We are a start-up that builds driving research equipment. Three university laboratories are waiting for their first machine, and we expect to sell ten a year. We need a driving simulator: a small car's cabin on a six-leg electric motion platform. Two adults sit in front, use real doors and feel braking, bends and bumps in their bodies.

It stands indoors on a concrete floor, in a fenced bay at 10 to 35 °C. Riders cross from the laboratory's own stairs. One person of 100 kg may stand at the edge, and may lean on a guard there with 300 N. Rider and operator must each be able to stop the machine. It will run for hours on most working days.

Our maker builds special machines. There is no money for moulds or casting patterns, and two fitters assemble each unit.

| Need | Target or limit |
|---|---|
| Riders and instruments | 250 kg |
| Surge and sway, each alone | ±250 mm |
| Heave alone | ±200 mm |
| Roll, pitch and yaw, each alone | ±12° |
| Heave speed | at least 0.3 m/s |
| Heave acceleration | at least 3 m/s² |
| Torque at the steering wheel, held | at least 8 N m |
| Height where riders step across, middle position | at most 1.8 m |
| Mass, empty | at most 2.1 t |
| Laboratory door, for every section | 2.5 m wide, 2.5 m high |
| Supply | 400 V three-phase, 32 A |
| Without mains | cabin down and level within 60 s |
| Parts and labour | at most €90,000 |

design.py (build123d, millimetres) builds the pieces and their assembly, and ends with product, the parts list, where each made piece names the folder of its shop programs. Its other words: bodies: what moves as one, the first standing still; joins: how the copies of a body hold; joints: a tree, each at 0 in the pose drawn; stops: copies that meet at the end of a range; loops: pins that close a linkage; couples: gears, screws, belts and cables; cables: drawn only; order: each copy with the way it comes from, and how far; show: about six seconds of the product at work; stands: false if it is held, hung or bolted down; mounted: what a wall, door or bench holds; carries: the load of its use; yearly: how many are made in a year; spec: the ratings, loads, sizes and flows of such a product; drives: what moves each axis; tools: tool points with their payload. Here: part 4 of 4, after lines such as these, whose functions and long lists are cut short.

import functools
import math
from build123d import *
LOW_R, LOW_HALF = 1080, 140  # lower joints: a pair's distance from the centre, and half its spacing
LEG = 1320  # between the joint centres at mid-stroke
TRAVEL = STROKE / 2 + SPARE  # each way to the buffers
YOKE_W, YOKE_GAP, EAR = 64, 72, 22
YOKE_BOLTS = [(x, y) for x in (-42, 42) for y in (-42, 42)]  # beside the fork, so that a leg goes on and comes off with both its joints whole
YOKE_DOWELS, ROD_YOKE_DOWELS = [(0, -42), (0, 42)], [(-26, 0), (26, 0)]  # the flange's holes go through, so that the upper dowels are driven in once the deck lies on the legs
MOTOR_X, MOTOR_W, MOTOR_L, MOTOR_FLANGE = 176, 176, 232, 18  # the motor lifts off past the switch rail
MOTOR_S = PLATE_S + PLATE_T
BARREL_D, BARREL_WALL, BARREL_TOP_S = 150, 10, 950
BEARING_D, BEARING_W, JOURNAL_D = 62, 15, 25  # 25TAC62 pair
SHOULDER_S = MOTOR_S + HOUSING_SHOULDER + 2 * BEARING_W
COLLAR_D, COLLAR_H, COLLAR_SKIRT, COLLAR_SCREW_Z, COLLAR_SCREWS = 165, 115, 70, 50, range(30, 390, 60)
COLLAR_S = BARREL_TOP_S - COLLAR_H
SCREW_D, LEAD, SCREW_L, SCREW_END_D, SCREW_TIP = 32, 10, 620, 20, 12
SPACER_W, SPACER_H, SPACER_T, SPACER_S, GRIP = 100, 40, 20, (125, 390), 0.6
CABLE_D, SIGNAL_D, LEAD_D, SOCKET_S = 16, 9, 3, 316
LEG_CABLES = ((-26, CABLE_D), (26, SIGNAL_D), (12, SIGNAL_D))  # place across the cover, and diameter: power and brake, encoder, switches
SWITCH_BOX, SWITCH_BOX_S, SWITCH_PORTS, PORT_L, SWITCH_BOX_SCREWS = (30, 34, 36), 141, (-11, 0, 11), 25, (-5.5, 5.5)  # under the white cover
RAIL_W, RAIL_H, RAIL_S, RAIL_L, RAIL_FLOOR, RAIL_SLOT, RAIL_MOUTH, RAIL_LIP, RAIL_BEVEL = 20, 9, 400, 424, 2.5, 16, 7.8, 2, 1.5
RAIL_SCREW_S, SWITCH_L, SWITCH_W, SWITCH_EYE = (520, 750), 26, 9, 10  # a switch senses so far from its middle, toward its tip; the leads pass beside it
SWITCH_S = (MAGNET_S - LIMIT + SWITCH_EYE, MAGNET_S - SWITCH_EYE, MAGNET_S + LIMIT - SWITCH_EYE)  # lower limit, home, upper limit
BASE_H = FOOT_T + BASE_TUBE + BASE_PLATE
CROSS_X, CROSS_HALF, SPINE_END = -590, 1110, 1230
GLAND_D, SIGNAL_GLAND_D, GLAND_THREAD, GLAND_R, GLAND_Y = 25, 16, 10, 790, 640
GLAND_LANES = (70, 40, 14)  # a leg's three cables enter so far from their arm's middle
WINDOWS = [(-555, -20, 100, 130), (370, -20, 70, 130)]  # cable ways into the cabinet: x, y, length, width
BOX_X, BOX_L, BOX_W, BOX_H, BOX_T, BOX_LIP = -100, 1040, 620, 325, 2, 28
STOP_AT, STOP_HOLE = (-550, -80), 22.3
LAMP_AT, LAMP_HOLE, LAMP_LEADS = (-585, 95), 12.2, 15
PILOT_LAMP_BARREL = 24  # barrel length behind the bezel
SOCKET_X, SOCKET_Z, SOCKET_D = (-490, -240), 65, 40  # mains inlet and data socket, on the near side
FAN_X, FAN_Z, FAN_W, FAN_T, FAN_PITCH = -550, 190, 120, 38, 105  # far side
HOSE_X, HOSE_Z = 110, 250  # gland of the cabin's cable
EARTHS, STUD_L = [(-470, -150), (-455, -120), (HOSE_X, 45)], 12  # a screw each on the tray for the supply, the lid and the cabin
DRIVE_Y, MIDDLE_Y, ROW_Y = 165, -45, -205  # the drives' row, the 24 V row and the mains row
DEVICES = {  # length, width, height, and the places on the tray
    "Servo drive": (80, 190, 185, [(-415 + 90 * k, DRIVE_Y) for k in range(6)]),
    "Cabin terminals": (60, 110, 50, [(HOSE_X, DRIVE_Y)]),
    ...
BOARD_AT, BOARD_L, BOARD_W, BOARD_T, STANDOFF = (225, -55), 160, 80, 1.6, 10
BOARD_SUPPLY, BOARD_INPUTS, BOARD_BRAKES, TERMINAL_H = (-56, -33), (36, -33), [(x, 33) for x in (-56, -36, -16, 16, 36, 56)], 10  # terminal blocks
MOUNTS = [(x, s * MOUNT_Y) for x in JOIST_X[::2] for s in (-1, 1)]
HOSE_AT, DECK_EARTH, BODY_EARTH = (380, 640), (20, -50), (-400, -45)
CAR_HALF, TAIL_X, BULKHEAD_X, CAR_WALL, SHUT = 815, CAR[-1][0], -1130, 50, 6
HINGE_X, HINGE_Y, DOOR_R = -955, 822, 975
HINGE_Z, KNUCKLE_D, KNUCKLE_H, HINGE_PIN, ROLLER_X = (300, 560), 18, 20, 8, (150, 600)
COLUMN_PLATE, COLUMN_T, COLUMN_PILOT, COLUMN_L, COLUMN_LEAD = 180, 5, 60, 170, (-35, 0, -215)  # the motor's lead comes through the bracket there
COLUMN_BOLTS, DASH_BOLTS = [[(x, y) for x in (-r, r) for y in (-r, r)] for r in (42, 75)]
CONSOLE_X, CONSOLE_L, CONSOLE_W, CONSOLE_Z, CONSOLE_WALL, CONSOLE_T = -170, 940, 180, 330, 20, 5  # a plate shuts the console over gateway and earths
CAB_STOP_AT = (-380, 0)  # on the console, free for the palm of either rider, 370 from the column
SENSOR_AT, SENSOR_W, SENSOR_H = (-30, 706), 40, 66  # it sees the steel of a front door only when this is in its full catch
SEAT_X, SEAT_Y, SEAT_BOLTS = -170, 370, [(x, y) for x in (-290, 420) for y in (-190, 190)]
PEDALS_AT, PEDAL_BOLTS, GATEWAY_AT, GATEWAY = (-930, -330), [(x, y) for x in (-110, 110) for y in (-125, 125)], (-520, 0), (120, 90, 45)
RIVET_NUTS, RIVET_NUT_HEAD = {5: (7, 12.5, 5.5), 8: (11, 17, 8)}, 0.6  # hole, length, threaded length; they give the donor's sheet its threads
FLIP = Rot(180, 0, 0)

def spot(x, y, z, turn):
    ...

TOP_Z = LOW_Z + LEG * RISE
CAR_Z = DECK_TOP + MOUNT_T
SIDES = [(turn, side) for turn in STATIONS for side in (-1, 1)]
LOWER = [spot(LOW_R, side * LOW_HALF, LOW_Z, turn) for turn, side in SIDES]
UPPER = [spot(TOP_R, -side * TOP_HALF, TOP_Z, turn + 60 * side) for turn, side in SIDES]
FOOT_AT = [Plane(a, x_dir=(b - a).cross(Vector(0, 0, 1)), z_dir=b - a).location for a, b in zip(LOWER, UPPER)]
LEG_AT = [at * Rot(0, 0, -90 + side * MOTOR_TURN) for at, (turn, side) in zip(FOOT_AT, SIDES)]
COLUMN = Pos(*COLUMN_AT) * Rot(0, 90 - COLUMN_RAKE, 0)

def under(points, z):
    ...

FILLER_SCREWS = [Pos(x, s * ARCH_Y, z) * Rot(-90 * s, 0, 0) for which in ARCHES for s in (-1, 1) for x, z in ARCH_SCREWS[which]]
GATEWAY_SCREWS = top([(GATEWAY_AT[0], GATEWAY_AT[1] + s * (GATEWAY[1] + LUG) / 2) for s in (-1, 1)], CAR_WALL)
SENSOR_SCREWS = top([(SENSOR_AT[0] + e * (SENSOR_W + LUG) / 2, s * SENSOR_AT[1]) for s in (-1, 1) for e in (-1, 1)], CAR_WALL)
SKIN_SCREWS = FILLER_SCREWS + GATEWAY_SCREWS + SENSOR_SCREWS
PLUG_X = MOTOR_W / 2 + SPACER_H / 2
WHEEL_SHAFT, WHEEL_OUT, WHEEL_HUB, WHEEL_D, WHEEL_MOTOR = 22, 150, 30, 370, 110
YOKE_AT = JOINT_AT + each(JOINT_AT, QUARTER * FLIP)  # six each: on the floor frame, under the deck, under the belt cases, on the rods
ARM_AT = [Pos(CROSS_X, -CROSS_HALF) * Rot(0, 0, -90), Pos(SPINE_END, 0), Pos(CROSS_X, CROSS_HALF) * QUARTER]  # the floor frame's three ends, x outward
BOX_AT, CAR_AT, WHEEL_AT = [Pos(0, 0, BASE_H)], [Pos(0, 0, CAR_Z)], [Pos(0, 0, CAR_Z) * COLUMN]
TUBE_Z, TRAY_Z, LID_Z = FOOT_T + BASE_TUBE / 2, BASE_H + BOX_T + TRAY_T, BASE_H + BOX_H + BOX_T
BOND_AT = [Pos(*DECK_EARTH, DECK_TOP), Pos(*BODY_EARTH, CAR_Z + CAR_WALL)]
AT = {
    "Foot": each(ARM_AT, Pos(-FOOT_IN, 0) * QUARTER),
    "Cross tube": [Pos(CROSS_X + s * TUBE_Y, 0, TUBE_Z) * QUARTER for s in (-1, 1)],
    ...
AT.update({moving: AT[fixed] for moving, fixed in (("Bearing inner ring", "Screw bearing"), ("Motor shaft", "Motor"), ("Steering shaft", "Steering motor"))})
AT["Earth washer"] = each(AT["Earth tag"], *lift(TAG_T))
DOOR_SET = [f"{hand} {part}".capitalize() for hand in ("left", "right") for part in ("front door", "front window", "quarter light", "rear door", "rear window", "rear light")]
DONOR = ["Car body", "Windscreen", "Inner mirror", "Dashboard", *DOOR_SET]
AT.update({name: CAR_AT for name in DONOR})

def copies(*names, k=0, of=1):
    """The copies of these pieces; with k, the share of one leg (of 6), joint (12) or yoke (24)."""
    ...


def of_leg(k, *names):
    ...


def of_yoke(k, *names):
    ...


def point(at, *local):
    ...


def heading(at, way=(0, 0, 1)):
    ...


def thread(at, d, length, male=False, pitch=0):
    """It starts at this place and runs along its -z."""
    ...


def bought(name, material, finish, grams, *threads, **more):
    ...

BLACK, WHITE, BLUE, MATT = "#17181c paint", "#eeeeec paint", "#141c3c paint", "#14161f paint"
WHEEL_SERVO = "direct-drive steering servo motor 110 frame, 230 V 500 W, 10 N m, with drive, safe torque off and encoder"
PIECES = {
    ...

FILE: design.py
    "Pedal box": bought("simulator pedal box, accelerator sensor and load-cell brake, 5 V", "steel", "dark grey paint", 5500),
    "Steering motor": bought(WHEEL_SERVO, "aluminium", BLACK, 5000, *[thread(at, 8, 16) for at in under(COLUMN_BOLTS, 0)]),
    "Steering shaft": bought(WHEEL_SERVO, "steel", "steel", 2000, thread(Pos(0, 0, -WHEEL_OUT) * FLIP, 8, 20)),
    "Steering wheel": bought("car steering wheel 370 mm", "aluminium", "black plastic", 2200),
}


def yoke(k):
    return [f"Yoke-{k + 1}" if k < 18 else f"Rod yoke-{k - 17}"]


def yoke_screws(k):
    return copies("Yoke screw", k=k, of=12) if k < 12 else of_leg(k % 6, "Case yoke screw" if k < 18 else "Rod yoke screw")


def yoke_set(k):
    return yoke(k) + yoke_screws(k) + of_yoke(k, "Needle cup", "Yoke dowel")


def cross_set(k):
    return [f"Cross block-{k + 1}"] + [copy for n in (k, k + 12) for copy in of_yoke(n, "Trunnion", "Thrust washer", "Trunnion screw")]


def front_door(k):
    return copies(*DOOR_SET[6 * k:6 * k + 3]) + copies("Mirror glass", k=k, of=2)


BODIES = {"base": copies("Foot")}
for k in range(6):
    BODIES[f"foot {k + 1}"] = cross_set(k)
    BODIES[f"barrel {k + 1}"] = yoke_set(k + 12) + of_leg(
        k, "Belt case", "Case dowel", "Case screw", "Hatch", "Hatch screw", "Motor plate", "Bearing housing", "Housing screw", "O-ring", "Screw bearing", "Bearing ring", "Ring screw", "Buffer", "Barrel",
        "Barrel screw", "Breather", "Collar", "Collar screw", "Rod bush", "Wiper", "Wiper plate", "Wiper screw", "Switch rail", "Switch rail cap", "Rail screw", "Switch", "Switch box", "Switch box screw",
        "Motor", "Motor bolt", "Motor nut", "Motor plug", "Encoder plug", "Jack post", "Jack screw", "Left motor cover", "Right motor cover", "Motor cover screw", "Belt", "Cable block", "Cable cover", "Cover screw")
    BODIES[f"screw {k + 1}"] = of_leg(k, "Ball screw", "Bearing inner ring", "Locknut", "Tip guide", "Tip screw", "Screw key", "Screw pulley", "Pulley washer", "Pulley screw")
    BODIES[f"rotor {k + 1}"] = of_leg(k, "Motor shaft", "Motor key", "Motor pulley", "Motor pulley washer", "Motor pulley screw")
    BODIES[f"rod {k + 1}"] = of_leg(k, "Rod", "Piston", "Ball nut", "Nut screw", "Guide ring", "Magnet", "Grease nipple", "Piston set screw", "Rod plug", "Jam nut") + yoke_set(k + 18)
    BODIES[f"head {k + 1}"] = cross_set(k + 6)
BODIES["deck"] = copies(
    "Frame side", "Frame corner", "Corner plate", "Joist", "Mount joist", "Joist sleeve", "Step rail", "Rail sleeve", "Deck rail", "Rail cap", "Deck plate", "Body mount", "Body screw",
    "Bond screw", "Step", "Step end", "Step rib", "Step screw", "Step nut", "Hoop foot", "Hoop post", "Hoop rail", "Wing rail", "Hoop panel", "Wing panel", "Hoop screw", "Hoop nut", *DONOR[:4], *[name for name in DOOR_SET if "rear" in name], "Tail panel", "Front arch panel", "Rear arch panel", "Panel screw",
    "Arch screw", "Floor plate", "Floor sleeve", "Closing frame", "Seat", "Pedal box", "Rivet nut", "Small rivet nut", "Floor screw", "Gateway", "Gateway screw", "Door sensor", "Sensor screw", "Console plate", "Console screw",
    "Steering plate", "Steering motor", "Steering screw",
) + copies("Joint seat", "Stop button", "Button nut", "Hose gland", "Gland nut", "Earth nut", k=1, of=2) + copies("Earth tag")[4:] + copies("Earth washer")[4:] + [copy for k in range(6, 12) for copy in yoke_set(k)]
BODIES.update({"left door": front_door(0), "right door": front_door(1), "wheel": copies("Steering shaft", "Steering wheel", "Wheel screw")})


def joined(how, these, those):
    """Pairs them off in turn; the shorter list is shared out evenly."""
    n = max(len(these), len(those))
    return [[these[k * len(these) // n], those[k * len(those) // n], how] for k in range(n)]


ARM_PLATES = ["Cross plate-1", "Spine plate-1", "Cross plate-1"]
ARM_TUBES = copies("Cross tube", "Spine tube", "Cross tube")
FRAME_RING = [copy for k in range(3) for copy in copies("Frame corner", "Frame side", k=k, of=3)]
JOINS = [
    *[pair for name in ("Foot", "Tie tube", "End cap") for pair in joined("weld", copies(name), ARM_TUBES)],
    *joined("weld", ARM_PLATES[:2], ARM_TUBES[:4]),
    *joined("weld", ["Cross tube-2"], copies("Spine tube", "Skirt")),
    *joined("weld", ["Spine plate-1"], copies("Cross plate", "Skirt")),
    *joined("weld", ARM_PLATES, copies("Joint seat")[:6]),
    *joined("weld", copies("Cabinet shell"), copies("Cabinet end")),
    *joined("weld", FRAME_RING, FRAME_RING[1:] + FRAME_RING[:1]),
    *[pair for tubes in (copies("Frame corner"), copies("Frame side"), ["Frame side-3", "Frame side-1", "Frame side-2"]) for pair in joined("weld", copies("Corner plate"), tubes)],
    *joined("weld", copies("Frame corner"), ["Mount joist-1", "Step rail-1", "Deck rail-1"]),
    *joined("weld", copies("Corner plate"), ["Joint seat-12", *copies("Joint seat")[6:11]]),
    *[pair for side in ("Frame side-1", "Frame side-3") for pair in joined("weld", [side], ["Joist-1", "Mount joist-2", "Joist-2"])],
    *[pair for name in ("Step rail", "Deck rail", "Deck plate") for pair in joined("weld", copies(name), copies("Joist", "Mount joist"))],
    *joined("weld", copies("Mount joist"), copies("Joist sleeve")),
    *joined("weld", copies("Step rail", "Deck rail"), copies("Rail cap")),
    *joined("weld", copies("Deck plate"), copies("Step rail", "Deck rail", "Body mount")),
    *joined("weld", copies("Step rail"), copies("Rail sleeve")),
    *joined("weld", copies("Step"), copies("Step end", "Step rib")),
    *joined("weld", copies("Hoop post"), copies("Hoop foot")),
    *[pair for name in ("Hoop rail", "Hoop panel") for pair in joined("weld", copies("Hoop post")[:2], copies(name))],
    *[pair for name in ("Wing rail", "Wing panel") for pair in joined("weld", copies("Hoop post")[1:], copies(name))],
    *joined("weld", copies("Car body"), copies("Floor plate", "Closing frame")),
    *joined("weld", copies("Floor plate"), copies("Floor sleeve")),
    *joined("crimp", copies("Rivet nut", "Small rivet nut"), copies("Car body")),
    *joined("press", copies("Needle cup"), copies("Yoke", "Rod yoke")),
    *joined("press", copies("Yoke dowel"), copies("Joint seat", "Belt case", "Rod plug")),
    *joined("press", copies("Clinch nut"), copies("Cabinet shell")),
    *[pair for a, b in (("Case dowel", "Motor plate"), ("Rod bush", "Collar"), ("Wiper", "Collar"), ("Earth stud", "Lid"), ("Jack post", "Motor plate"), ("Switch rail cap", "Switch rail"))
      for pair in joined("press", copies(a), copies(b))],
    *joined("glue", copies("Buffer"), [copy for k in range(6) for copy in of_leg(k, "Bearing ring", "Collar")]),
    *joined("snap", copies("Guide ring"), copies("Piston")),
    *joined("glue", copies("Magnet"), copies("Piston")),
    *joined("glue", copies("Thrust washer"), copies("Trunnion")),
    *joined("glue", copies("Lamp lens"), copies("Pilot lamp")),  # sealed in, as it is sold
    *joined("clamp", copies("Switch"), copies("Switch rail")),
]


def hinge(name, on, moves, at, way, limit=0, **more):
    return {"name": name, "type": "hinge", "on": on, "moves": moves, "at": point(at, 0, 0, 0), "axis": heading(at, way), **({"range": [-limit, limit]} if limit else {}), **more}


FOOT_SWING, HEAD_SWING, DOOR_SWING, WHEEL_TURN = 30, 40, 60, 450  # all strokes together ask 24 of a foot and 32 of a head
ROD_SPIN = 30  # the rod spins freely, and the deck asks 22 of it at most
JOINTS, LOOPS, STOPS, COUPLES, DRIVES = [], [], [], [], []
for k, at in enumerate(FOOT_AT):
    n, head = k + 1, at * Pos(0, 0, LEG)
    JOINTS += [
        hinge(f"foot tilt {n}", "base", f"foot {n}", at, (1, 0, 0), FOOT_SWING),
        hinge(f"foot lean {n}", f"foot {n}", f"barrel {n}", at, (0, 1, 0), FOOT_SWING),
        {"name": f"leg {n}", "type": "turn-slide", "on": f"barrel {n}", "moves": f"rod {n}", "at": point(at, 0, 0, COLLAR_S + COLLAR_SKIRT), "axis": heading(at),
         "range": {"slide": [-TRAVEL, TRAVEL], "turn": [-ROD_SPIN, ROD_SPIN]}},
        hinge(f"screw {n}", f"barrel {n}", f"screw {n}", at * Pos(0, 0, SHOULDER_S - BEARING_W), (0, 0, 1)),
        hinge(f"rotor {n}", f"barrel {n}", f"rotor {n}", AT["Motor"][k], (0, 0, 1)),
        hinge(f"head lean {n}", f"rod {n}", f"head {n}", head, (0, 1, 0), HEAD_SWING),
    ]
    if k == 0:
        JOINTS += [hinge("head tilt 1", "head 1", "deck", head, (1, 0, 0), HEAD_SWING)]
    else:  # one loop at each of the two trunnions
        LOOPS += [{"between": [f"head {n}", "deck"], "at": point(head, s * (YOKE_GAP + EAR) / 2, 0, 0), "axis": heading(at, (1, 0, 0))} for s in (-1, 1)]
    STOPS += [{"joint": f"leg {n}.slide", "at": s * TRAVEL, "between": [f"Piston-{n}", buffer]} for s, buffer in zip((-1, 1), of_leg(k, "Buffer"))]
    # The rod's spin also screws it 0.03 mm a degree, which the controller takes out
    COUPLES += [{"follows": f"screw {n}", "drive": f"leg {n}.slide", "ratio": -360 / LEAD, "between": of_leg(k, "Ball screw", "Ball nut"), "unit": True},
                {"follows": f"rotor {n}", "drive": f"screw {n}", "between": of_leg(k, "Motor pulley", "Screw pulley"), "belt": f"Belt-{n}"}]
    # 14.3 N m rated and 43 peak, through a 1:1 belt and a 10 mm lead at 85 %; 2000 rpm. The worst pose asks 5.7 kN at rest, which is 8.3 N m on the brake
    DRIVES += [{"joint": f"leg {n}.slide", "by": of_leg(k, "Motor", "Motor shaft"), "rated": 7600, "peak": 22000, "speed": 333, "brake": True}]
JOINTS += [hinge("steering", "deck", "wheel", WHEEL_AT[0], (0, 0, 1), WHEEL_TURN)]
# Under way the donor's latches hold the front doors shut, and the door sensors lie in the stop circuit; its sliding rear doors stay locked and ride with the deck
JOINTS += [hinge(door, "deck", door, CAR_AT[0] * Pos(HINGE_X, s * HINGE_Y, HINGE_Z[0]), (0, 0, s), range=[0, DOOR_SWING], holds_by="hand") for door, s in (("left door", -1), ("right door", 1))]
DRIVES += [{"joint": "steering", "by": copies("Steering motor", "Steering shaft"), "rated": 10, "peak": 25, "speed": 1000}]


# ---------------------------------------------------------------- order of assembly
def put(names, travel, way=(0, 0, 1), then=None):
    """Each copy comes along its own axis, those from one side in one step; then: the move before that, through the open."""
    sides = {}
    for copy in names:
        name, number = copy.rsplit("-", 1)
        sides.setdefault(tuple(round(v, 6) for v in heading(AT[name][int(number) - 1], way)), []).append(copy)
    return [{"put": some, **({"path": [[v * travel for v in side], list(then)]} if then else {"from": list(side), "travel": travel})} for side, some in sides.items()]


def lay(travel, *names, way=(0, 0, 1)):
    return [{"put": copies(name), "from": list(way), "travel": travel} for name in names]


def group(name, *steps):
    return {"group": name, "steps": [step for some in steps for step in some]}


def fit(name, way, travel):
    return [{"put": ["@" + name], "from": list(way), "travel": travel}]


BELOW, SIDEWAYS = (0, 0, -1), (1, 0, 0)


def pin_steps(k):
    return put(of_yoke(k, "Needle cup"), 30) + put(of_yoke(k, "Thrust washer"), 10) + put(of_yoke(k, "Trunnion"), 45) + put(of_yoke(k, "Trunnion screw"), 65)


def joint_steps(k, base):
    """A whole joint, built up on the bench from its leg's yoke; the outer yoke comes last."""
    return (put(of_yoke(base, "Yoke dowel"), 20) + put(yoke(base), 20) + put(yoke_screws(base), 50) + put([f"Cross block-{k + 1}"], 65, BELOW) + pin_steps(base)
            + put(yoke(k), 80, BELOW) + pin_steps(k))


def leg_groups(k):
    n, axis, mine = k + 1, heading(LEG_AT[k]), functools.partial(of_leg, k)
    bearings, buffers, blocks = zip(mine("Screw bearing"), mine("Bearing inner ring")), mine("Buffer"), mine("Cable block")
    return [
        group(f"spindle {n}", put(mine("Ball screw", "Ball nut"), 10), put(mine("Piston"), 380), put(mine("Nut screw"), 420), put(mine("Guide ring"), 370),
              put(mine("Magnet"), 350), put(mine("Grease nipple"), 20), put(mine("Tip guide"), 20), put(mine("Tip screw"), 35), put(mine("Rod"), 280), put(mine("Piston set screw"), 45)),
        group(f"collar {n}", put(mine("Collar"), 10), put(mine("Rod bush"), 110, BELOW), put(buffers[1:], 80, BELOW), put(mine("Wiper"), 15), put(mine("Wiper plate"), 10), put(mine("Wiper screw"), 20)),
        group(f"plug {n}", put(mine("Rod plug"), 10), joint_steps(k + 6, k + 18), put(mine("Jam nut"), 45, BELOW)),
        group(f"leg {n}", put(mine("Bearing housing"), 10), *[put(pair, 60) for pair in bearings], put(mine("Bearing ring"), 30), put(mine("Ring screw"), 35), put(buffers[:1], 10),
              [{"put": mine("O-ring"), "in_place": "opened"}], fit(f"spindle {n}", axis, 180), put(mine("Locknut"), 90, BELOW), put(mine("Motor plate"), 80, BELOW),
              put(mine("Housing screw"), 100), put(mine("Jack post"), 25), put(mine("Motor bolt"), 110), put(mine("Motor", "Motor shaft"), 75), put(mine("Motor nut"), 230),
              put(mine("Screw key"), 15, SIDEWAYS), put(mine("Motor key"), 15, SIDEWAYS), put(mine("Screw pulley", "Motor pulley"), 55, BELOW),
              put(mine("Pulley washer", "Motor pulley washer"), 10), put(mine("Pulley screw", "Motor pulley screw"), 30),
              [{"put": mine("Belt"), "in_place": "wound"}],  # the endless belt is hung over the flanged pulley and pushed onto the plain one
              put(mine("Jack screw"), 30), put(mine("Case dowel"), 65, BELOW), put(mine("Belt case"), 60, BELOW), put(mine("Case screw"), 95), put(mine("Hatch"), 10, BELOW), put(mine("Hatch screw"), 20),
              put(mine("Barrel"), 1020), put(mine("Barrel screw"), 40), put(mine("Breather"), 25), put(mine("Switch rail"), 450), put(mine("Switch"), 430), put(mine("Switch rail cap"), 100),
              put(mine("Rail screw"), 25), fit(f"collar {n}", axis, 380), put(mine("Collar screw"), 30), fit(f"plug {n}", axis, 40), joint_steps(k, k + 12),
              put(mine("Left motor cover"), 60, (0, -1, 0)), put(mine("Right motor cover"), 60, (0, 1, 0)), put(mine("Motor cover screw"), 20),
              put(mine("Motor plug", "Encoder plug"), 240, BELOW), put(mine("Switch box"), 20, SIDEWAYS), put(mine("Switch box screw"), 50),
              put(blocks[::2], 20, (-1, 0, 0)), put(blocks[1::2], 20, SIDEWAYS), put(mine("Cable cover"), 50, BELOW), put(mine("Cover screw"), 65)),
    ]


def flange_screws(k):
    """Each comes in from the side, under the leg's own yoke."""
    return [step for copy, (x, y) in zip(yoke_screws(k), YOKE_BOLTS) for step in put([copy], 40, then=heading(YOKE_AT[k], (x, 0, 0)))]


def leg_steps(k):
    """The finished leg is set on its seat's dowels."""
    return put(of_yoke(k, "Yoke dowel"), 20) + leg_groups(k) + fit(f"leg {k + 1}", heading(LEG_AT[k]), 20) + flange_screws(k)


def head_steps(k):
    """The deck has been lowered onto stands, with its seats on the yokes' flanges."""
    return [step for copy, (x, y) in zip(of_yoke(k, "Yoke dowel"), YOKE_DOWELS) for step in put([copy], 36, then=heading(YOKE_AT[k], (0, y, 0)))] + flange_screws(k)


def floor_steps(k):
    """A floor plate is welded to its sleeve on the bench, and then into the body."""
    return [group(f"floor plate {k + 1}", put(copies("Floor plate", k=k, of=6), 10), put(copies("Floor sleeve", k=k, of=6), 10, BELOW)),
            {"put": [f"@floor plate {k + 1}"], "path": [[0, 0, CAR_WALL + 5], [0, -MOUNTS[k][1] / 4, 0], list(TO_TAIL)]}]


TO_TAIL, UPWARD = (2400, 0, 0), (0, 0, 1)
ARCH_NUTS, GATEWAY_NUTS, SENSOR_NUTS = [[f"Small rivet nut-{SKIN_SCREWS.index(at) + 1}" for at in places] for places in (FILLER_SCREWS, GATEWAY_SCREWS, SENSOR_SCREWS)]
ORDER = [
    *lay(100, "Foot", "Cross tube", "Spine tube", "Tie tube", "End cap", "Skirt", "Cross plate", "Spine plate"),
    {"put": copies("Joint seat")[:6], "from": list(UPWARD), "travel": 20},
    *put(copies("Floor gland", "Signal gland"), 40),
    group("cabinet", put(["Cabinet shell-1"], 10), put(copies("Clinch nut"), 10, then=(1100, 0, 0)), put(copies("Cabinet end"), 10),
          put(copies("Fan"), 40, then=(0, 0, 400)), put(copies("Fan screw"), 20), put(copies("Mains inlet", "Data socket") + ["Hose gland-1"], 30), put(copies("Socket nut") + ["Gland nut-1"], 40, then=(0, 0, 400))),
    *fit("cabinet", UPWARD, 20),
    group("tray", lay(20, "Mounting plate", *DEVICES, "Device screw"), put(copies("Earth tag")[:3], 20), put(copies("Earth washer")[:3], 20), lay(20, "Earth screw", "Standoff", "Brake board", "Board screw")),
    *fit("tray", UPWARD, 340), *lay(350, "Tray screw"),
    group("lid", put(["Lid-1"], 10), put(["Stop button-1"], 55), put(["Button nut-1"], 60), put(copies("Pilot lamp", "Lamp lens", "Lamp leads"), 45), put(["Lamp nut-1"], 60, BELOW),
          lay(20, "Earth stud"), put(["Earth tag-4"], 60), put(["Earth washer-4"], 60), put(["Earth nut-1"], 60)),
    *fit("lid", UPWARD, 60), *lay(20, "Lid screw"),
    *[step for k in range(6) for step in leg_steps(k)],
    group("deck", lay(70, "Frame side", "Frame corner"), lay(20, "Corner plate", way=BELOW), [{"put": copies("Joint seat")[6:], "from": list(BELOW), "travel": 20}],
          lay(110, "Joist", "Mount joist", "Step rail", "Deck rail", "Rail cap"), put(copies("Rail sleeve"), 60, then=(0, 0, 100)), put(copies("Joist sleeve"), 240),
          lay(20, "Deck plate", "Body mount"), put(["Hose gland-2"], 220), put(["Gland nut-2"], 20),
          put(["Earth tag-5"], 20), put(["Earth washer-5"], 20), put(["Bond screw-1"], 30), put(["Earth nut-2"], 220)),
    *fit("deck", UPWARD, 150),
    *[step for k in range(6, 12) for step in head_steps(k)],
    group("column", put(["Steering plate-1"], 10), put(copies("Steering motor", "Steering shaft"), 160), put(copies("Steering screw")[:4], 25)),
    group("console", put(["Console plate-1"], 10), put(["Stop button-2"], 55), put(["Button nut-2"], 50)),
    group("cabin", put(copies(*DONOR, "Mirror glass"), 10), *[floor_steps(k) for k in range(6)], put(copies("Closing frame"), 10),
          put(copies("Rivet nut"), 25, then=TO_TAIL), put(copies("Pedal box"), 5, then=TO_TAIL), put(copies("Floor screw")[:4], 30, then=TO_TAIL),
          [{"put": some, "path": [[0, 0, 20 + SENSOR_H], [0, -100 * s, 0], list(TO_TAIL)]}
           for k, s in enumerate((-1, 1)) for some in (SENSOR_NUTS[2 * k:2 * k + 2], copies("Door sensor", k=k, of=2), copies("Sensor screw", k=k, of=2))],
          *[put(some, CONSOLE_Z, then=TO_TAIL) for some in (GATEWAY_NUTS, copies("Gateway"), copies("Gateway screw"), ["Earth tag-6"], ["Earth washer-6"], ["Bond screw-2"])],
          [{"put": ["@console"], "path": [[0, 0, 60], list(TO_TAIL)]}], put(copies("Console screw"), 70, then=TO_TAIL),
          [{"put": ["@column"], "path": [heading(WHEEL_AT[0], (0, 0, 200)), list(TO_TAIL)]}], put(copies("Steering screw")[4:], 30, then=TO_TAIL),
          put(copies("Steering wheel"), 40, then=TO_TAIL), put(copies("Wheel screw"), 35, then=TO_TAIL), put(copies("Seat"), 5, then=TO_TAIL),
          [{"put": [copy], "path": [[0, 0, 35], [0, -y, 0], list(TO_TAIL)]} for copy, (_, y) in zip(copies("Floor screw")[4:], 2 * SEAT_BOLTS)],
          put(copies("Tail panel"), 10), put(ARCH_NUTS, 40), *[[{"put": copies("Front arch panel", "Rear arch panel", k=k, of=2), "from": [0, s, 0], "travel": 30}] for k, s in enumerate((-1, 1))],
          put(copies("Panel screw", "Arch screw"), 40)),
    *fit("cabin", UPWARD, 100), *put(copies("Body screw"), 190),
    group("step", lay(20, "Step"), put(copies("Step end"), 20), lay(100, "Step rib", way=BELOW), lay(20, "Hoop foot", "Hoop post"), lay(40, "Hoop panel", way=(0, -1, 0)), lay(40, "Wing panel", way=SIDEWAYS),
          lay(40, "Hoop rail", "Wing rail", "Hoop screw"), put(copies("Hoop nut"), 100)),
    *fit("step", (0, -1, 0), 20), *put(copies("Step screw"), 600, then=(0, 0, -400)), *put(copies("Step nut"), 60, then=(0, 0, -250)),
]


# ---------------------------------------------------------------- cables
def cable(d, finish, *runs, slack=()):
    """Straight runs with round corners; each run names the body that carries its corners. The slack corners sweep as widely as they can."""
    bodies, corners = zip(*[(body, Vector(corner)) for body, *some in runs for corner in some])
    spans = [b - a for a, b in zip(corners, corners[1:])]
    through = [(bodies[0], corners[0], spans[0])]
    for k, (before, after) in enumerate(zip(spans, spans[1:]), 1):
        back = 0.48 * min(before.length, after.length) if k in slack else 3.1 * d * math.tan(math.radians(before.get_angle(after)) / 2)
        through += [(bodies[k], corners[k] - before.normalized() * back, before), (bodies[k], corners[k] + after.normalized() * back, after)][:1 + (back > 0.1)]
    through += [(bodies[-1], corners[-1], spans[-1])]
    return {"d": d, "finish": finish, "through": [[body, [round(v, 2) for v in at], [round(v, 4) for v in way.normalized()]] for body, at, way in through]}


def motor_cable(k, j):
    """From its plug or box through the cover, in a slack loop round the lower joint, through its gland and along the arm to the leg's drive."""
    (turn, side), (across, d) = SIDES[k], LEG_CABLES[j]
    x, y, _ = point(ARM_AT[k // 2], (GLAND_R - SPINE_END) if turn == 0 else (GLAND_Y - CROSS_HALF), side * GLAND_LANES[j], 0)
    drive, rank, onward = DEVICES["Servo drive"][3][(1, 0, 5, 4, 2, 3)[k]], (1, 0, 0, 1, 2, 3)[k], -1 if turn == 0 else 1
    rise = (WINDOWS[1][0] - 10 + 20 * rank if turn == 0 else WINDOWS[0][0] + 30 - 20 * rank, (-5, 12, 25)[j])
    approach = (rise[0] + 150, rise[1]) if turn == 0 else (rise[0], math.copysign(300, y))
    low = ((36, 21, 9), (36, 21, 9), (14, 14, 14), (36, 49, 59), (10, 26, 38), (10, 26, 38))[k][j]
    level, apart, end = 215 + 22 * rank, (0, 18, 34)[j], drive[0] + onward * (20, -5, -25)[j]
    leg = [point(LEG_AT[k], MOTOR_X + PLUG_X, across, s) for s in (SWITCH_BOX_S if j == 2 else SOCKET_S - 26, SPACER_S[0] - SPACER_T, apart - 120)]
    loop = [spot(LOW_R + 200, side * 310, 112 + apart, turn), spot(LOW_R - 70, side * 345, 125 + apart, turn), (x, y, 220 + apart)]
    inside = [(x, y, low), (*approach, low), (*rise, low), (*rise, level), (end, rise[1], level), (end, drive[1] - DEVICES["Servo drive"][1] / 2, level)]
    return cable(d, "#b3181e plastic", (f"barrel {k + 1}", *leg), ("base", *loop, *inside), slack=(2, 3, 4))


def switch_leads(k):
    """Each switch has its own: along the rail, over the motor, and down inside the white cover to its port."""
    mouth, slot, beside = BARREL_D / 2 + RAIL_H - 2.5, BARREL_D / 2 + (RAIL_FLOOR + RAIL_H - RAIL_LIP) / 2, (RAIL_SLOT + SWITCH_W) / 4
    (lower, home, upper), over, x, y = SWITCH_S, MOTOR_S + MOTOR_L + 2, MOTOR_X + PLUG_X, LEG_CABLES[2][0]
    in_rail = [[(mouth, 0, lower + SWITCH_L / 2), (mouth, 0, lower + 25)],
               [(mouth, -2, home - SWITCH_L / 2), (mouth, -2, lower + 32)],
               [(slot, 3, upper - SWITCH_L / 2), (slot, beside, upper - 35), (slot, beside, lower + 85), (slot, 2, lower + 65), (slot, 2, lower + 39)]]
    leads = []
    for j, (way, (dx, dy, ds), port) in enumerate(zip(in_rail, ((-1.7, -1.4, 0), (1.7, -1.4, 3.4), (0, 1.4, 0)), SWITCH_PORTS)):
        way += [(mouth + 22 + 4 * j, *way[-1][1:]), (mouth + 45 + 6 * j, y + dy, over + ds), (x + dx, y + dy, over + ds), (x + dx, y + dy, SOCKET_S - 60),
                (x, port, SOCKET_S - 100), (x, port, SWITCH_BOX_S + SWITCH_BOX[2] + PORT_L)]
        leads += [cable(LEAD_D, "black rubber", (f"barrel {k + 1}", *[point(LEG_AT[k], *p) for p in way]))]
    return leads


def terminal(name, dy=0, k=0, dx=0):
    _, _, h, places = DEVICES[name]
    return places[k][0] + dx, places[k][1] + dy, TRAY_Z + h


def board_terminal(x, y):
    return BOARD_AT[0] + x, BOARD_AT[1] + y, TRAY_Z + STANDOFF + BOARD_T + TERMINAL_H


def bridge(d, finish, a, b, z):
    return cable(d, finish, ("base", a, (*a[:2], z), (*b[:2], z), b))


def in_cabin(d, *corners):
    return cable(d, "black rubber", ("deck", *[Vector(corner) + Vector(0, 0, CAR_Z) for corner in corners]))


MAINS, DC, SIGNAL, EARTH = "black rubber", "blue plastic", "grey plastic", "green-yellow plastic"
SUPPLY_TAG, LID_TAG, CABIN_TAG = [(x, y - 18) for x, y in EARTHS]
INLET_Y, INLET_Z, GATEWAY_TOP = 20 - BOX_W / 2, BASE_H + SOCKET_Z, CAR_WALL + RIVET_NUT_HEAD + GATEWAY[2]
GATEWAY_REAR, CAB_BUTTON = GATEWAY_AT[0] + GATEWAY[0] / 2, (*CAB_STOP_AT, CONSOLE_Z + CONSOLE_T - 47)
COLUMN_WINDOW, MOTOR_TAIL, LYING = point(COLUMN, *COLUMN_LEAD), point(COLUMN, *COLUMN_LEAD[:2], -COLUMN_L), CAR_WALL + 6
MAINS_D, BRANCH_D = 14, 10  # 5 x 6 mm2 behind the C32 breaker, 4 x 2.5 behind each C16
FEED_D = 8  # two leads of 4 mm2 take the supply's 20 A to the fuses; behind these lie 0.75 for the brakes, 0.25 in the switches' leads and 0.5 for the rest
FAN_FUSE = terminal("Fuse terminals", dx=12)


def from_data_socket(d, finish, dx, end, z):
    x = SOCKET_X[1] + dx
    return cable(d, finish, ("base", (x, INLET_Y, INLET_Z), (x, INLET_Y + 30, INLET_Z), (x, INLET_Y + 30, z), (*end[:2], z), end))


def from_lid(start, end):
    """With slack, so that the lid can be lifted."""
    return cable(4, DC, ("base", start, (*start[:2], 335), (-400, start[1] / 2 - 30, 320), (-330, start[1] / 4 - 130, 405), (*end[:2], 400), end), slack=(1, 2, 3, 4))


def drive_chain(d, finish, dy, start, z, first=0):
    """From start to the first or the last drive, and on from drive to drive."""
    links = [bridge(d, finish, terminal("Servo drive", dy, k, 20), terminal("Servo drive", dy, k + 1, -20), TRAY_Z + DEVICES["Servo drive"][2] + 3.5 * d) for k in range(5)]
    return [bridge(d, finish, start, terminal("Servo drive", dy, first, 20 if first else -20), z)] + links


CABLES = [
    *[motor_cable(k, j) for k in range(6) for j in range(3)],
    *[lead for k in range(6) for lead in switch_leads(k)],
    # Mains and earth
    cable(MAINS_D, MAINS, ("base", (SOCKET_X[0], INLET_Y, INLET_Z), (SOCKET_X[0], ROW_Y, INLET_Z), (terminal("Main breaker")[0] - DEVICES["Main breaker"][0] / 2, ROW_Y, INLET_Z))),
    cable(5, EARTH, ("base", (SOCKET_X[0] + 10, INLET_Y, INLET_Z - 10), (SOCKET_X[0] + 10, -255, INLET_Z - 10), (SUPPLY_TAG[0], -205, TRAY_Z + 3), (SUPPLY_TAG[0], SUPPLY_TAG[1] - 5, TRAY_Z + 3))),
    cable(5, EARTH, ("base", (*LID_TAG, TRAY_Z + 5), (*LID_TAG, 170), (LID_TAG[0] - 130, -220, 260), (*LID_TAG, 350), (*LID_TAG, LID_Z - BOX_T - 5)), slack=(1, 2, 3)),
    bridge(5, EARTH, (*CABIN_TAG, TRAY_Z + 5), terminal("Cabin terminals", -30), 185),
    bridge(MAINS_D, MAINS, terminal("Main breaker", 12, dx=-15), terminal("Mains filter", 12, dx=-15), 305),
    bridge(MAINS_D, MAINS, terminal("Mains filter", 25, dx=5), terminal("Contactor", 12), 305),
    bridge(MAINS_D, MAINS, terminal("Contactor", -12), terminal("Contactor", -12, 1), 245),
    bridge(MAINS_D, MAINS, terminal("Contactor", 12, 1), terminal("Drive breakers", -12, dx=-125), 245),
    *[bridge(BRANCH_D, MAINS, terminal("Drive breakers", 15, dx=54 * k - 144), terminal("Servo drive", 65, k), 345) for k in range(6)],
    *[bridge(6, MAINS, terminal("Servo drive", 35, k, -25), terminal("Braking resistor", 35, dx=50 - 20 * k), 405 - 8 * k) for k in range(6)],
    bridge(8, MAINS, terminal("Drive breakers", 15, dx=162), terminal("Cabin terminals", -15, dx=24), 265),
    bridge(MAINS_D, MAINS, terminal("Mains filter", -28), terminal("Control breaker", -15), 310),
    bridge(8, MAINS, terminal("Control breaker", 15), terminal("Power supply", -30, dx=-40), 325),
    # 24 V
    bridge(FEED_D, DC, terminal("Power supply", -10, dx=45), terminal("Battery unit", -10, dx=-45), 230),
    bridge(FEED_D, DC, terminal("Battery unit", -32, dx=30), terminal("Fuse terminals", -15, dx=20), 295),
    bridge(5, DC, terminal("Fuse terminals", -15, dx=4), terminal("Lowering relay", -15), 250),
    bridge(5, DC, terminal("Fuse terminals", 15, dx=-20), terminal("Safety relay", 22, dx=-15), 360),  # its own supply, and the brakes'
    bridge(5, DC, terminal("Fuse terminals", -15, dx=-12), terminal("Motion controller", -15, dx=40), 205),
    bridge(5, DC, terminal("Fuse terminals", 15, dx=20), terminal("Cabin terminals", 0, dx=10), 255),
    *drive_chain(4, DC, -15, terminal("Fuse terminals", 15, dx=-4), 385),  # the drives' logic
    cable(4, DC, ("base", (FAN_X, BOX_W / 2 - BOX_T - FAN_T, BASE_H + FAN_Z), (FAN_X, 250, BASE_H + FAN_Z), (FAN_X, 250, 320), (*terminal("Power supply")[:2], 320), (*FAN_FUSE[:2], 320), FAN_FUSE)),
    from_lid((*LAMP_AT, LID_Z - PILOT_LAMP_BARREL - LAMP_LEADS), terminal("Contactor", 15, 1, -22)),
    # Stop circuit
    from_lid((*STOP_AT, LID_Z - 47), terminal("Safety relay", -15, dx=-15)),
    from_data_socket(4, DC, 6, terminal("Safety relay", -26, dx=-15), 285),
    from_data_socket(4, DC, 12, terminal("Safety relay", -26, dx=-7), 260),  # the desk's release key
    bridge(6, DC, terminal("Safety relay", 10, dx=15), terminal("Cabin terminals", -20, dx=-20), 325),
    bridge(4, DC, terminal("Safety relay", 0, dx=15), terminal("Braking resistor", -50), 303),  # its cut-outs
    bridge(4, DC, terminal("Safety relay", -12, dx=15), terminal("Motion controller", -12, dx=-40), 215),
    *[bridge(4, DC, terminal("Safety relay", -26, dx=15 * k), terminal("Contactor", 15, k, 22), 270 - 8 * k) for k in range(2)],
    *drive_chain(6, DC, -35, terminal("Safety relay", 22, dx=5), 335, 5),  # quick stop and safe torque off go out, the limit switches' loop comes back
    # Brakes
    bridge(5, DC, terminal("Safety relay", 8, dx=-15), terminal("Lowering relay", 8), 218),
    bridge(5, DC, terminal("Lowering relay", -4), board_terminal(*BOARD_SUPPLY), 236),
    bridge(4, DC, terminal("Lowering relay", 15), terminal("Motion controller", 17, dx=-40), 230),
    from_data_socket(4, DC, 0, terminal("Lowering relay", -21), 275),  # the desk's lowering key
    from_data_socket(4, DC, -12, board_terminal(BOARD_INPUTS[0] + 18, BOARD_INPUTS[1]), 300),  # the desk's six brake buttons, by leads of 0.14 mm2
    *drive_chain(5, DC, -52, board_terminal(BOARD_INPUTS[0] - 5, BOARD_INPUTS[1]), 313, 5),  # the drives' brake outputs
    *[bridge(4, DC, board_terminal(*at), terminal("Servo drive", -68, k), 365 + 6 * k) for k, at in enumerate(BOARD_BRAKES)],
    # Data
    *drive_chain(6, SIGNAL, 10, terminal("Motion controller", 20, dx=25), 325, 5),
    bridge(5, SIGNAL, terminal("Motion controller", 20, dx=40), terminal("Cabin terminals", -30, dx=-12), 275),
    from_data_socket(6, SIGNAL, -6, terminal("Motion controller", -32), 295),
    # Cabin: the leads lie on the floor under its mats, and in the console and the dashboard
    cable(CABLE_D, "black rubber",
          ("base", terminal("Cabin terminals", 20), (HOSE_X, DRIVE_Y + 20, BASE_H + HOSE_Z), (HOSE_X, 520, BASE_H + HOSE_Z), (330, 680, 150), (520, 680, 420)),
          ("deck", (470, 660, 900), (*HOSE_AT, 1180), (*HOSE_AT, CAR_Z + 70), (HOSE_AT[0], GATEWAY_AT[1], CAR_Z + 70), (GATEWAY_REAR, GATEWAY_AT[1], CAR_Z + 70)), slack=(2, 3, 4, 5, 6)),
    in_cabin(8, (GATEWAY_AT[0] - 40, 0, GATEWAY_TOP), (GATEWAY_AT[0] - 40, 0, 200), (COLUMN_WINDOW[0], 0, 200), (COLUMN_WINDOW[0], 0, COLUMN_WINDOW[2]), COLUMN_WINDOW, MOTOR_TAIL),
    *[cable(5, EARTH, ("deck", (GATEWAY_AT[0] + 50, dy, CAR_Z + GATEWAY_TOP), (GATEWAY_AT[0] + 50, dy, CAR_Z + z), (*point(at, -18, 0, 0)[:2], CAR_Z + z), point(at, -18, 0, 5)))
      for at, dy, z in zip(BOND_AT, (-10, -20), (130, 120))],
    in_cabin(5, (*GATEWAY_AT, GATEWAY_TOP), (*GATEWAY_AT, 200), (*CAB_STOP_AT, 200), CAB_BUTTON),
    in_cabin(5, (GATEWAY_AT[0] - GATEWAY[0] / 2, -20, LYING + 6), (PEDALS_AT[0] - 70, -20, LYING + 6), (PEDALS_AT[0] - 70, PEDALS_AT[1] + 110, LYING + 6)),
    *[in_cabin(5, (SENSOR_AT[0], s * (SENSOR_AT[1] - SENSOR_W / 2), LYING), (SENSOR_AT[0], s * 650, LYING), (330, s * 650, LYING), (330, s * 18, LYING), (GATEWAY_REAR, s * 18, LYING)) for s in (-1, 1)],
]


def drive_to(seconds, surge=0, sway=0, heave=0, roll=0, pitch=0, yaw=0, steering=0):
    """Each leg's length is the distance between its two joints in the wanted pose."""
    pose = Pos(surge, sway, TOP_Z + heave) * Rot(roll, pitch, yaw) * Pos(0, 0, -TOP_Z)
    slides = {f"leg {k + 1}.slide": round(((pose * Pos(b)).position - a).length - LEG, 1) for k, (a, b) in enumerate(zip(LOWER, UPPER))}
    return {"move": {**slides, "steering": steering}, "seconds": seconds}


product = {
    "name": "Driving simulator on a six-leg electric motion base",
    "yearly": 10,
    "pieces": PIECES,
    "bodies": BODIES,
    "joins": JOINS,
    "joints": JOINTS,
    "stops": STOPS,
    "loops": LOOPS,
    "couples": COUPLES,
    "drives": DRIVES,
    "tools": [{"on": "Car body-1", "at": [0, 0, CAR_Z + 450], "payload_kg": 250}],
    # 400 V three-phase, 32 A: mains inlet > main breaker > filter > two contactors in series > a C16 breaker each > six servo drives (9 A rated, 27 A peak).
    # Each drive brakes into its own 47 ohm resistor: 13 kW against the motor's 9 at peak, and 500 W against a mean of 210 in the hardest heave. The fan blows their heat out at the vents.
    # 230 V, 6 A: contactors > C6 breaker > cabin terminals > steering motor. 400 V, 6 A: filter > control breaker > power supply.
    # 24 V, 20 A: power supply > battery unit > fuse terminals; the lid's lamp is lit while the contactors are in.
    # Fuses: T3.15 A > drives' logic and switches; T2 A > controller; T2 A > safety relay, stop circuit and contactor coils; T1 A > gateway and sensors (3.6 A together); T1 A > fan (0.6 A).
    # Brakes, six of 0.9 A: F6.3 A fuse > safety relay > lowering relay > brake board > power cables. Each drive switches its own channel, so its brake closes when it trips.
    # Each leg has three red cables to its drive: output, earth and brake (4 x 2.5 + 2 x 1 mm2); encoder and thermistor; and the switch box's, with the home and the two limit switches.
    # Controller > drives by EtherCAT, > host by the data socket, which also brings the desk's stop button, lowering key, brake buttons and release key, and the switches of gate and stairs.
    # The black cabin cable takes 230 V, earth, 24 V, CAN, the steering motor's safe torque off and the cabin's stop circuit to the gateway, which reads the wheel and the pedals.
    # Stop circuit, two channels: buttons on lid, console and desk, both door sensors, the gate, the stairs, the limit switches and the resistors' cut-outs > safety relay.
    # When it opens, the drives brake at once on their quick-stop input; 0.15 s later it takes the torque off all seven motors (safe torque off), drops both contactors and closes the brakes.
    # Without mains or after a fault the lowering key, while it is held, pulls the lowering relay: this opens the stop circuit, feeds the brake board from the battery and tells the controller.
    # The controller lifts only the brakes of the longest legs that run in; they sink at some 30 mm/s, against the drives' dynamic brakes, so that the cabin levels on its way to the lower buffers.
    # If the controller or a drive is dead, the desk's six buttons lift one leg's brake each while the key is held, and the operator lowers the longest legs first.
    # The controller refuses every pose in which a leg would be in tension at rest, since the cabin could not sink level from there.
    # The release key, while it is held, bridges the limit switches' loop and nothing else: the legs creep back into their stroke, and the drives' limit inputs bar the way out.
    # Earth: inlet > bare tray, and by its screws > cabinet and floor frame; tray > lid; tray > cabin terminals > gateway > deck and body.
    "cables": CABLES,
    "order": ORDER,
    "show": [
        drive_to(0.8, surge=-120, pitch=9),
        drive_to(1.25, sway=-120, roll=-9, yaw=6, steering=240),
        drive_to(1.6, sway=70, heave=80, roll=7, yaw=-5, steering=-240),
        drive_to(1.5, surge=60, heave=-120, pitch=-5),
        drive_to(0.85),
    ],
    "carries": [{"on": ["Seat-1"], "newtons": 1200}, {"on": ["Seat-2"], "newtons": 1200}, {"on": ["Step-1"], "newtons": 1000}],
    "stands": False,
    "mounted": copies("Foot"),  # by twelve M20 anchors, inside a fence: nobody stands near the legs while they move
    "spec": {"grams": 1850000, "volts": 400, "watts": 18000},
}
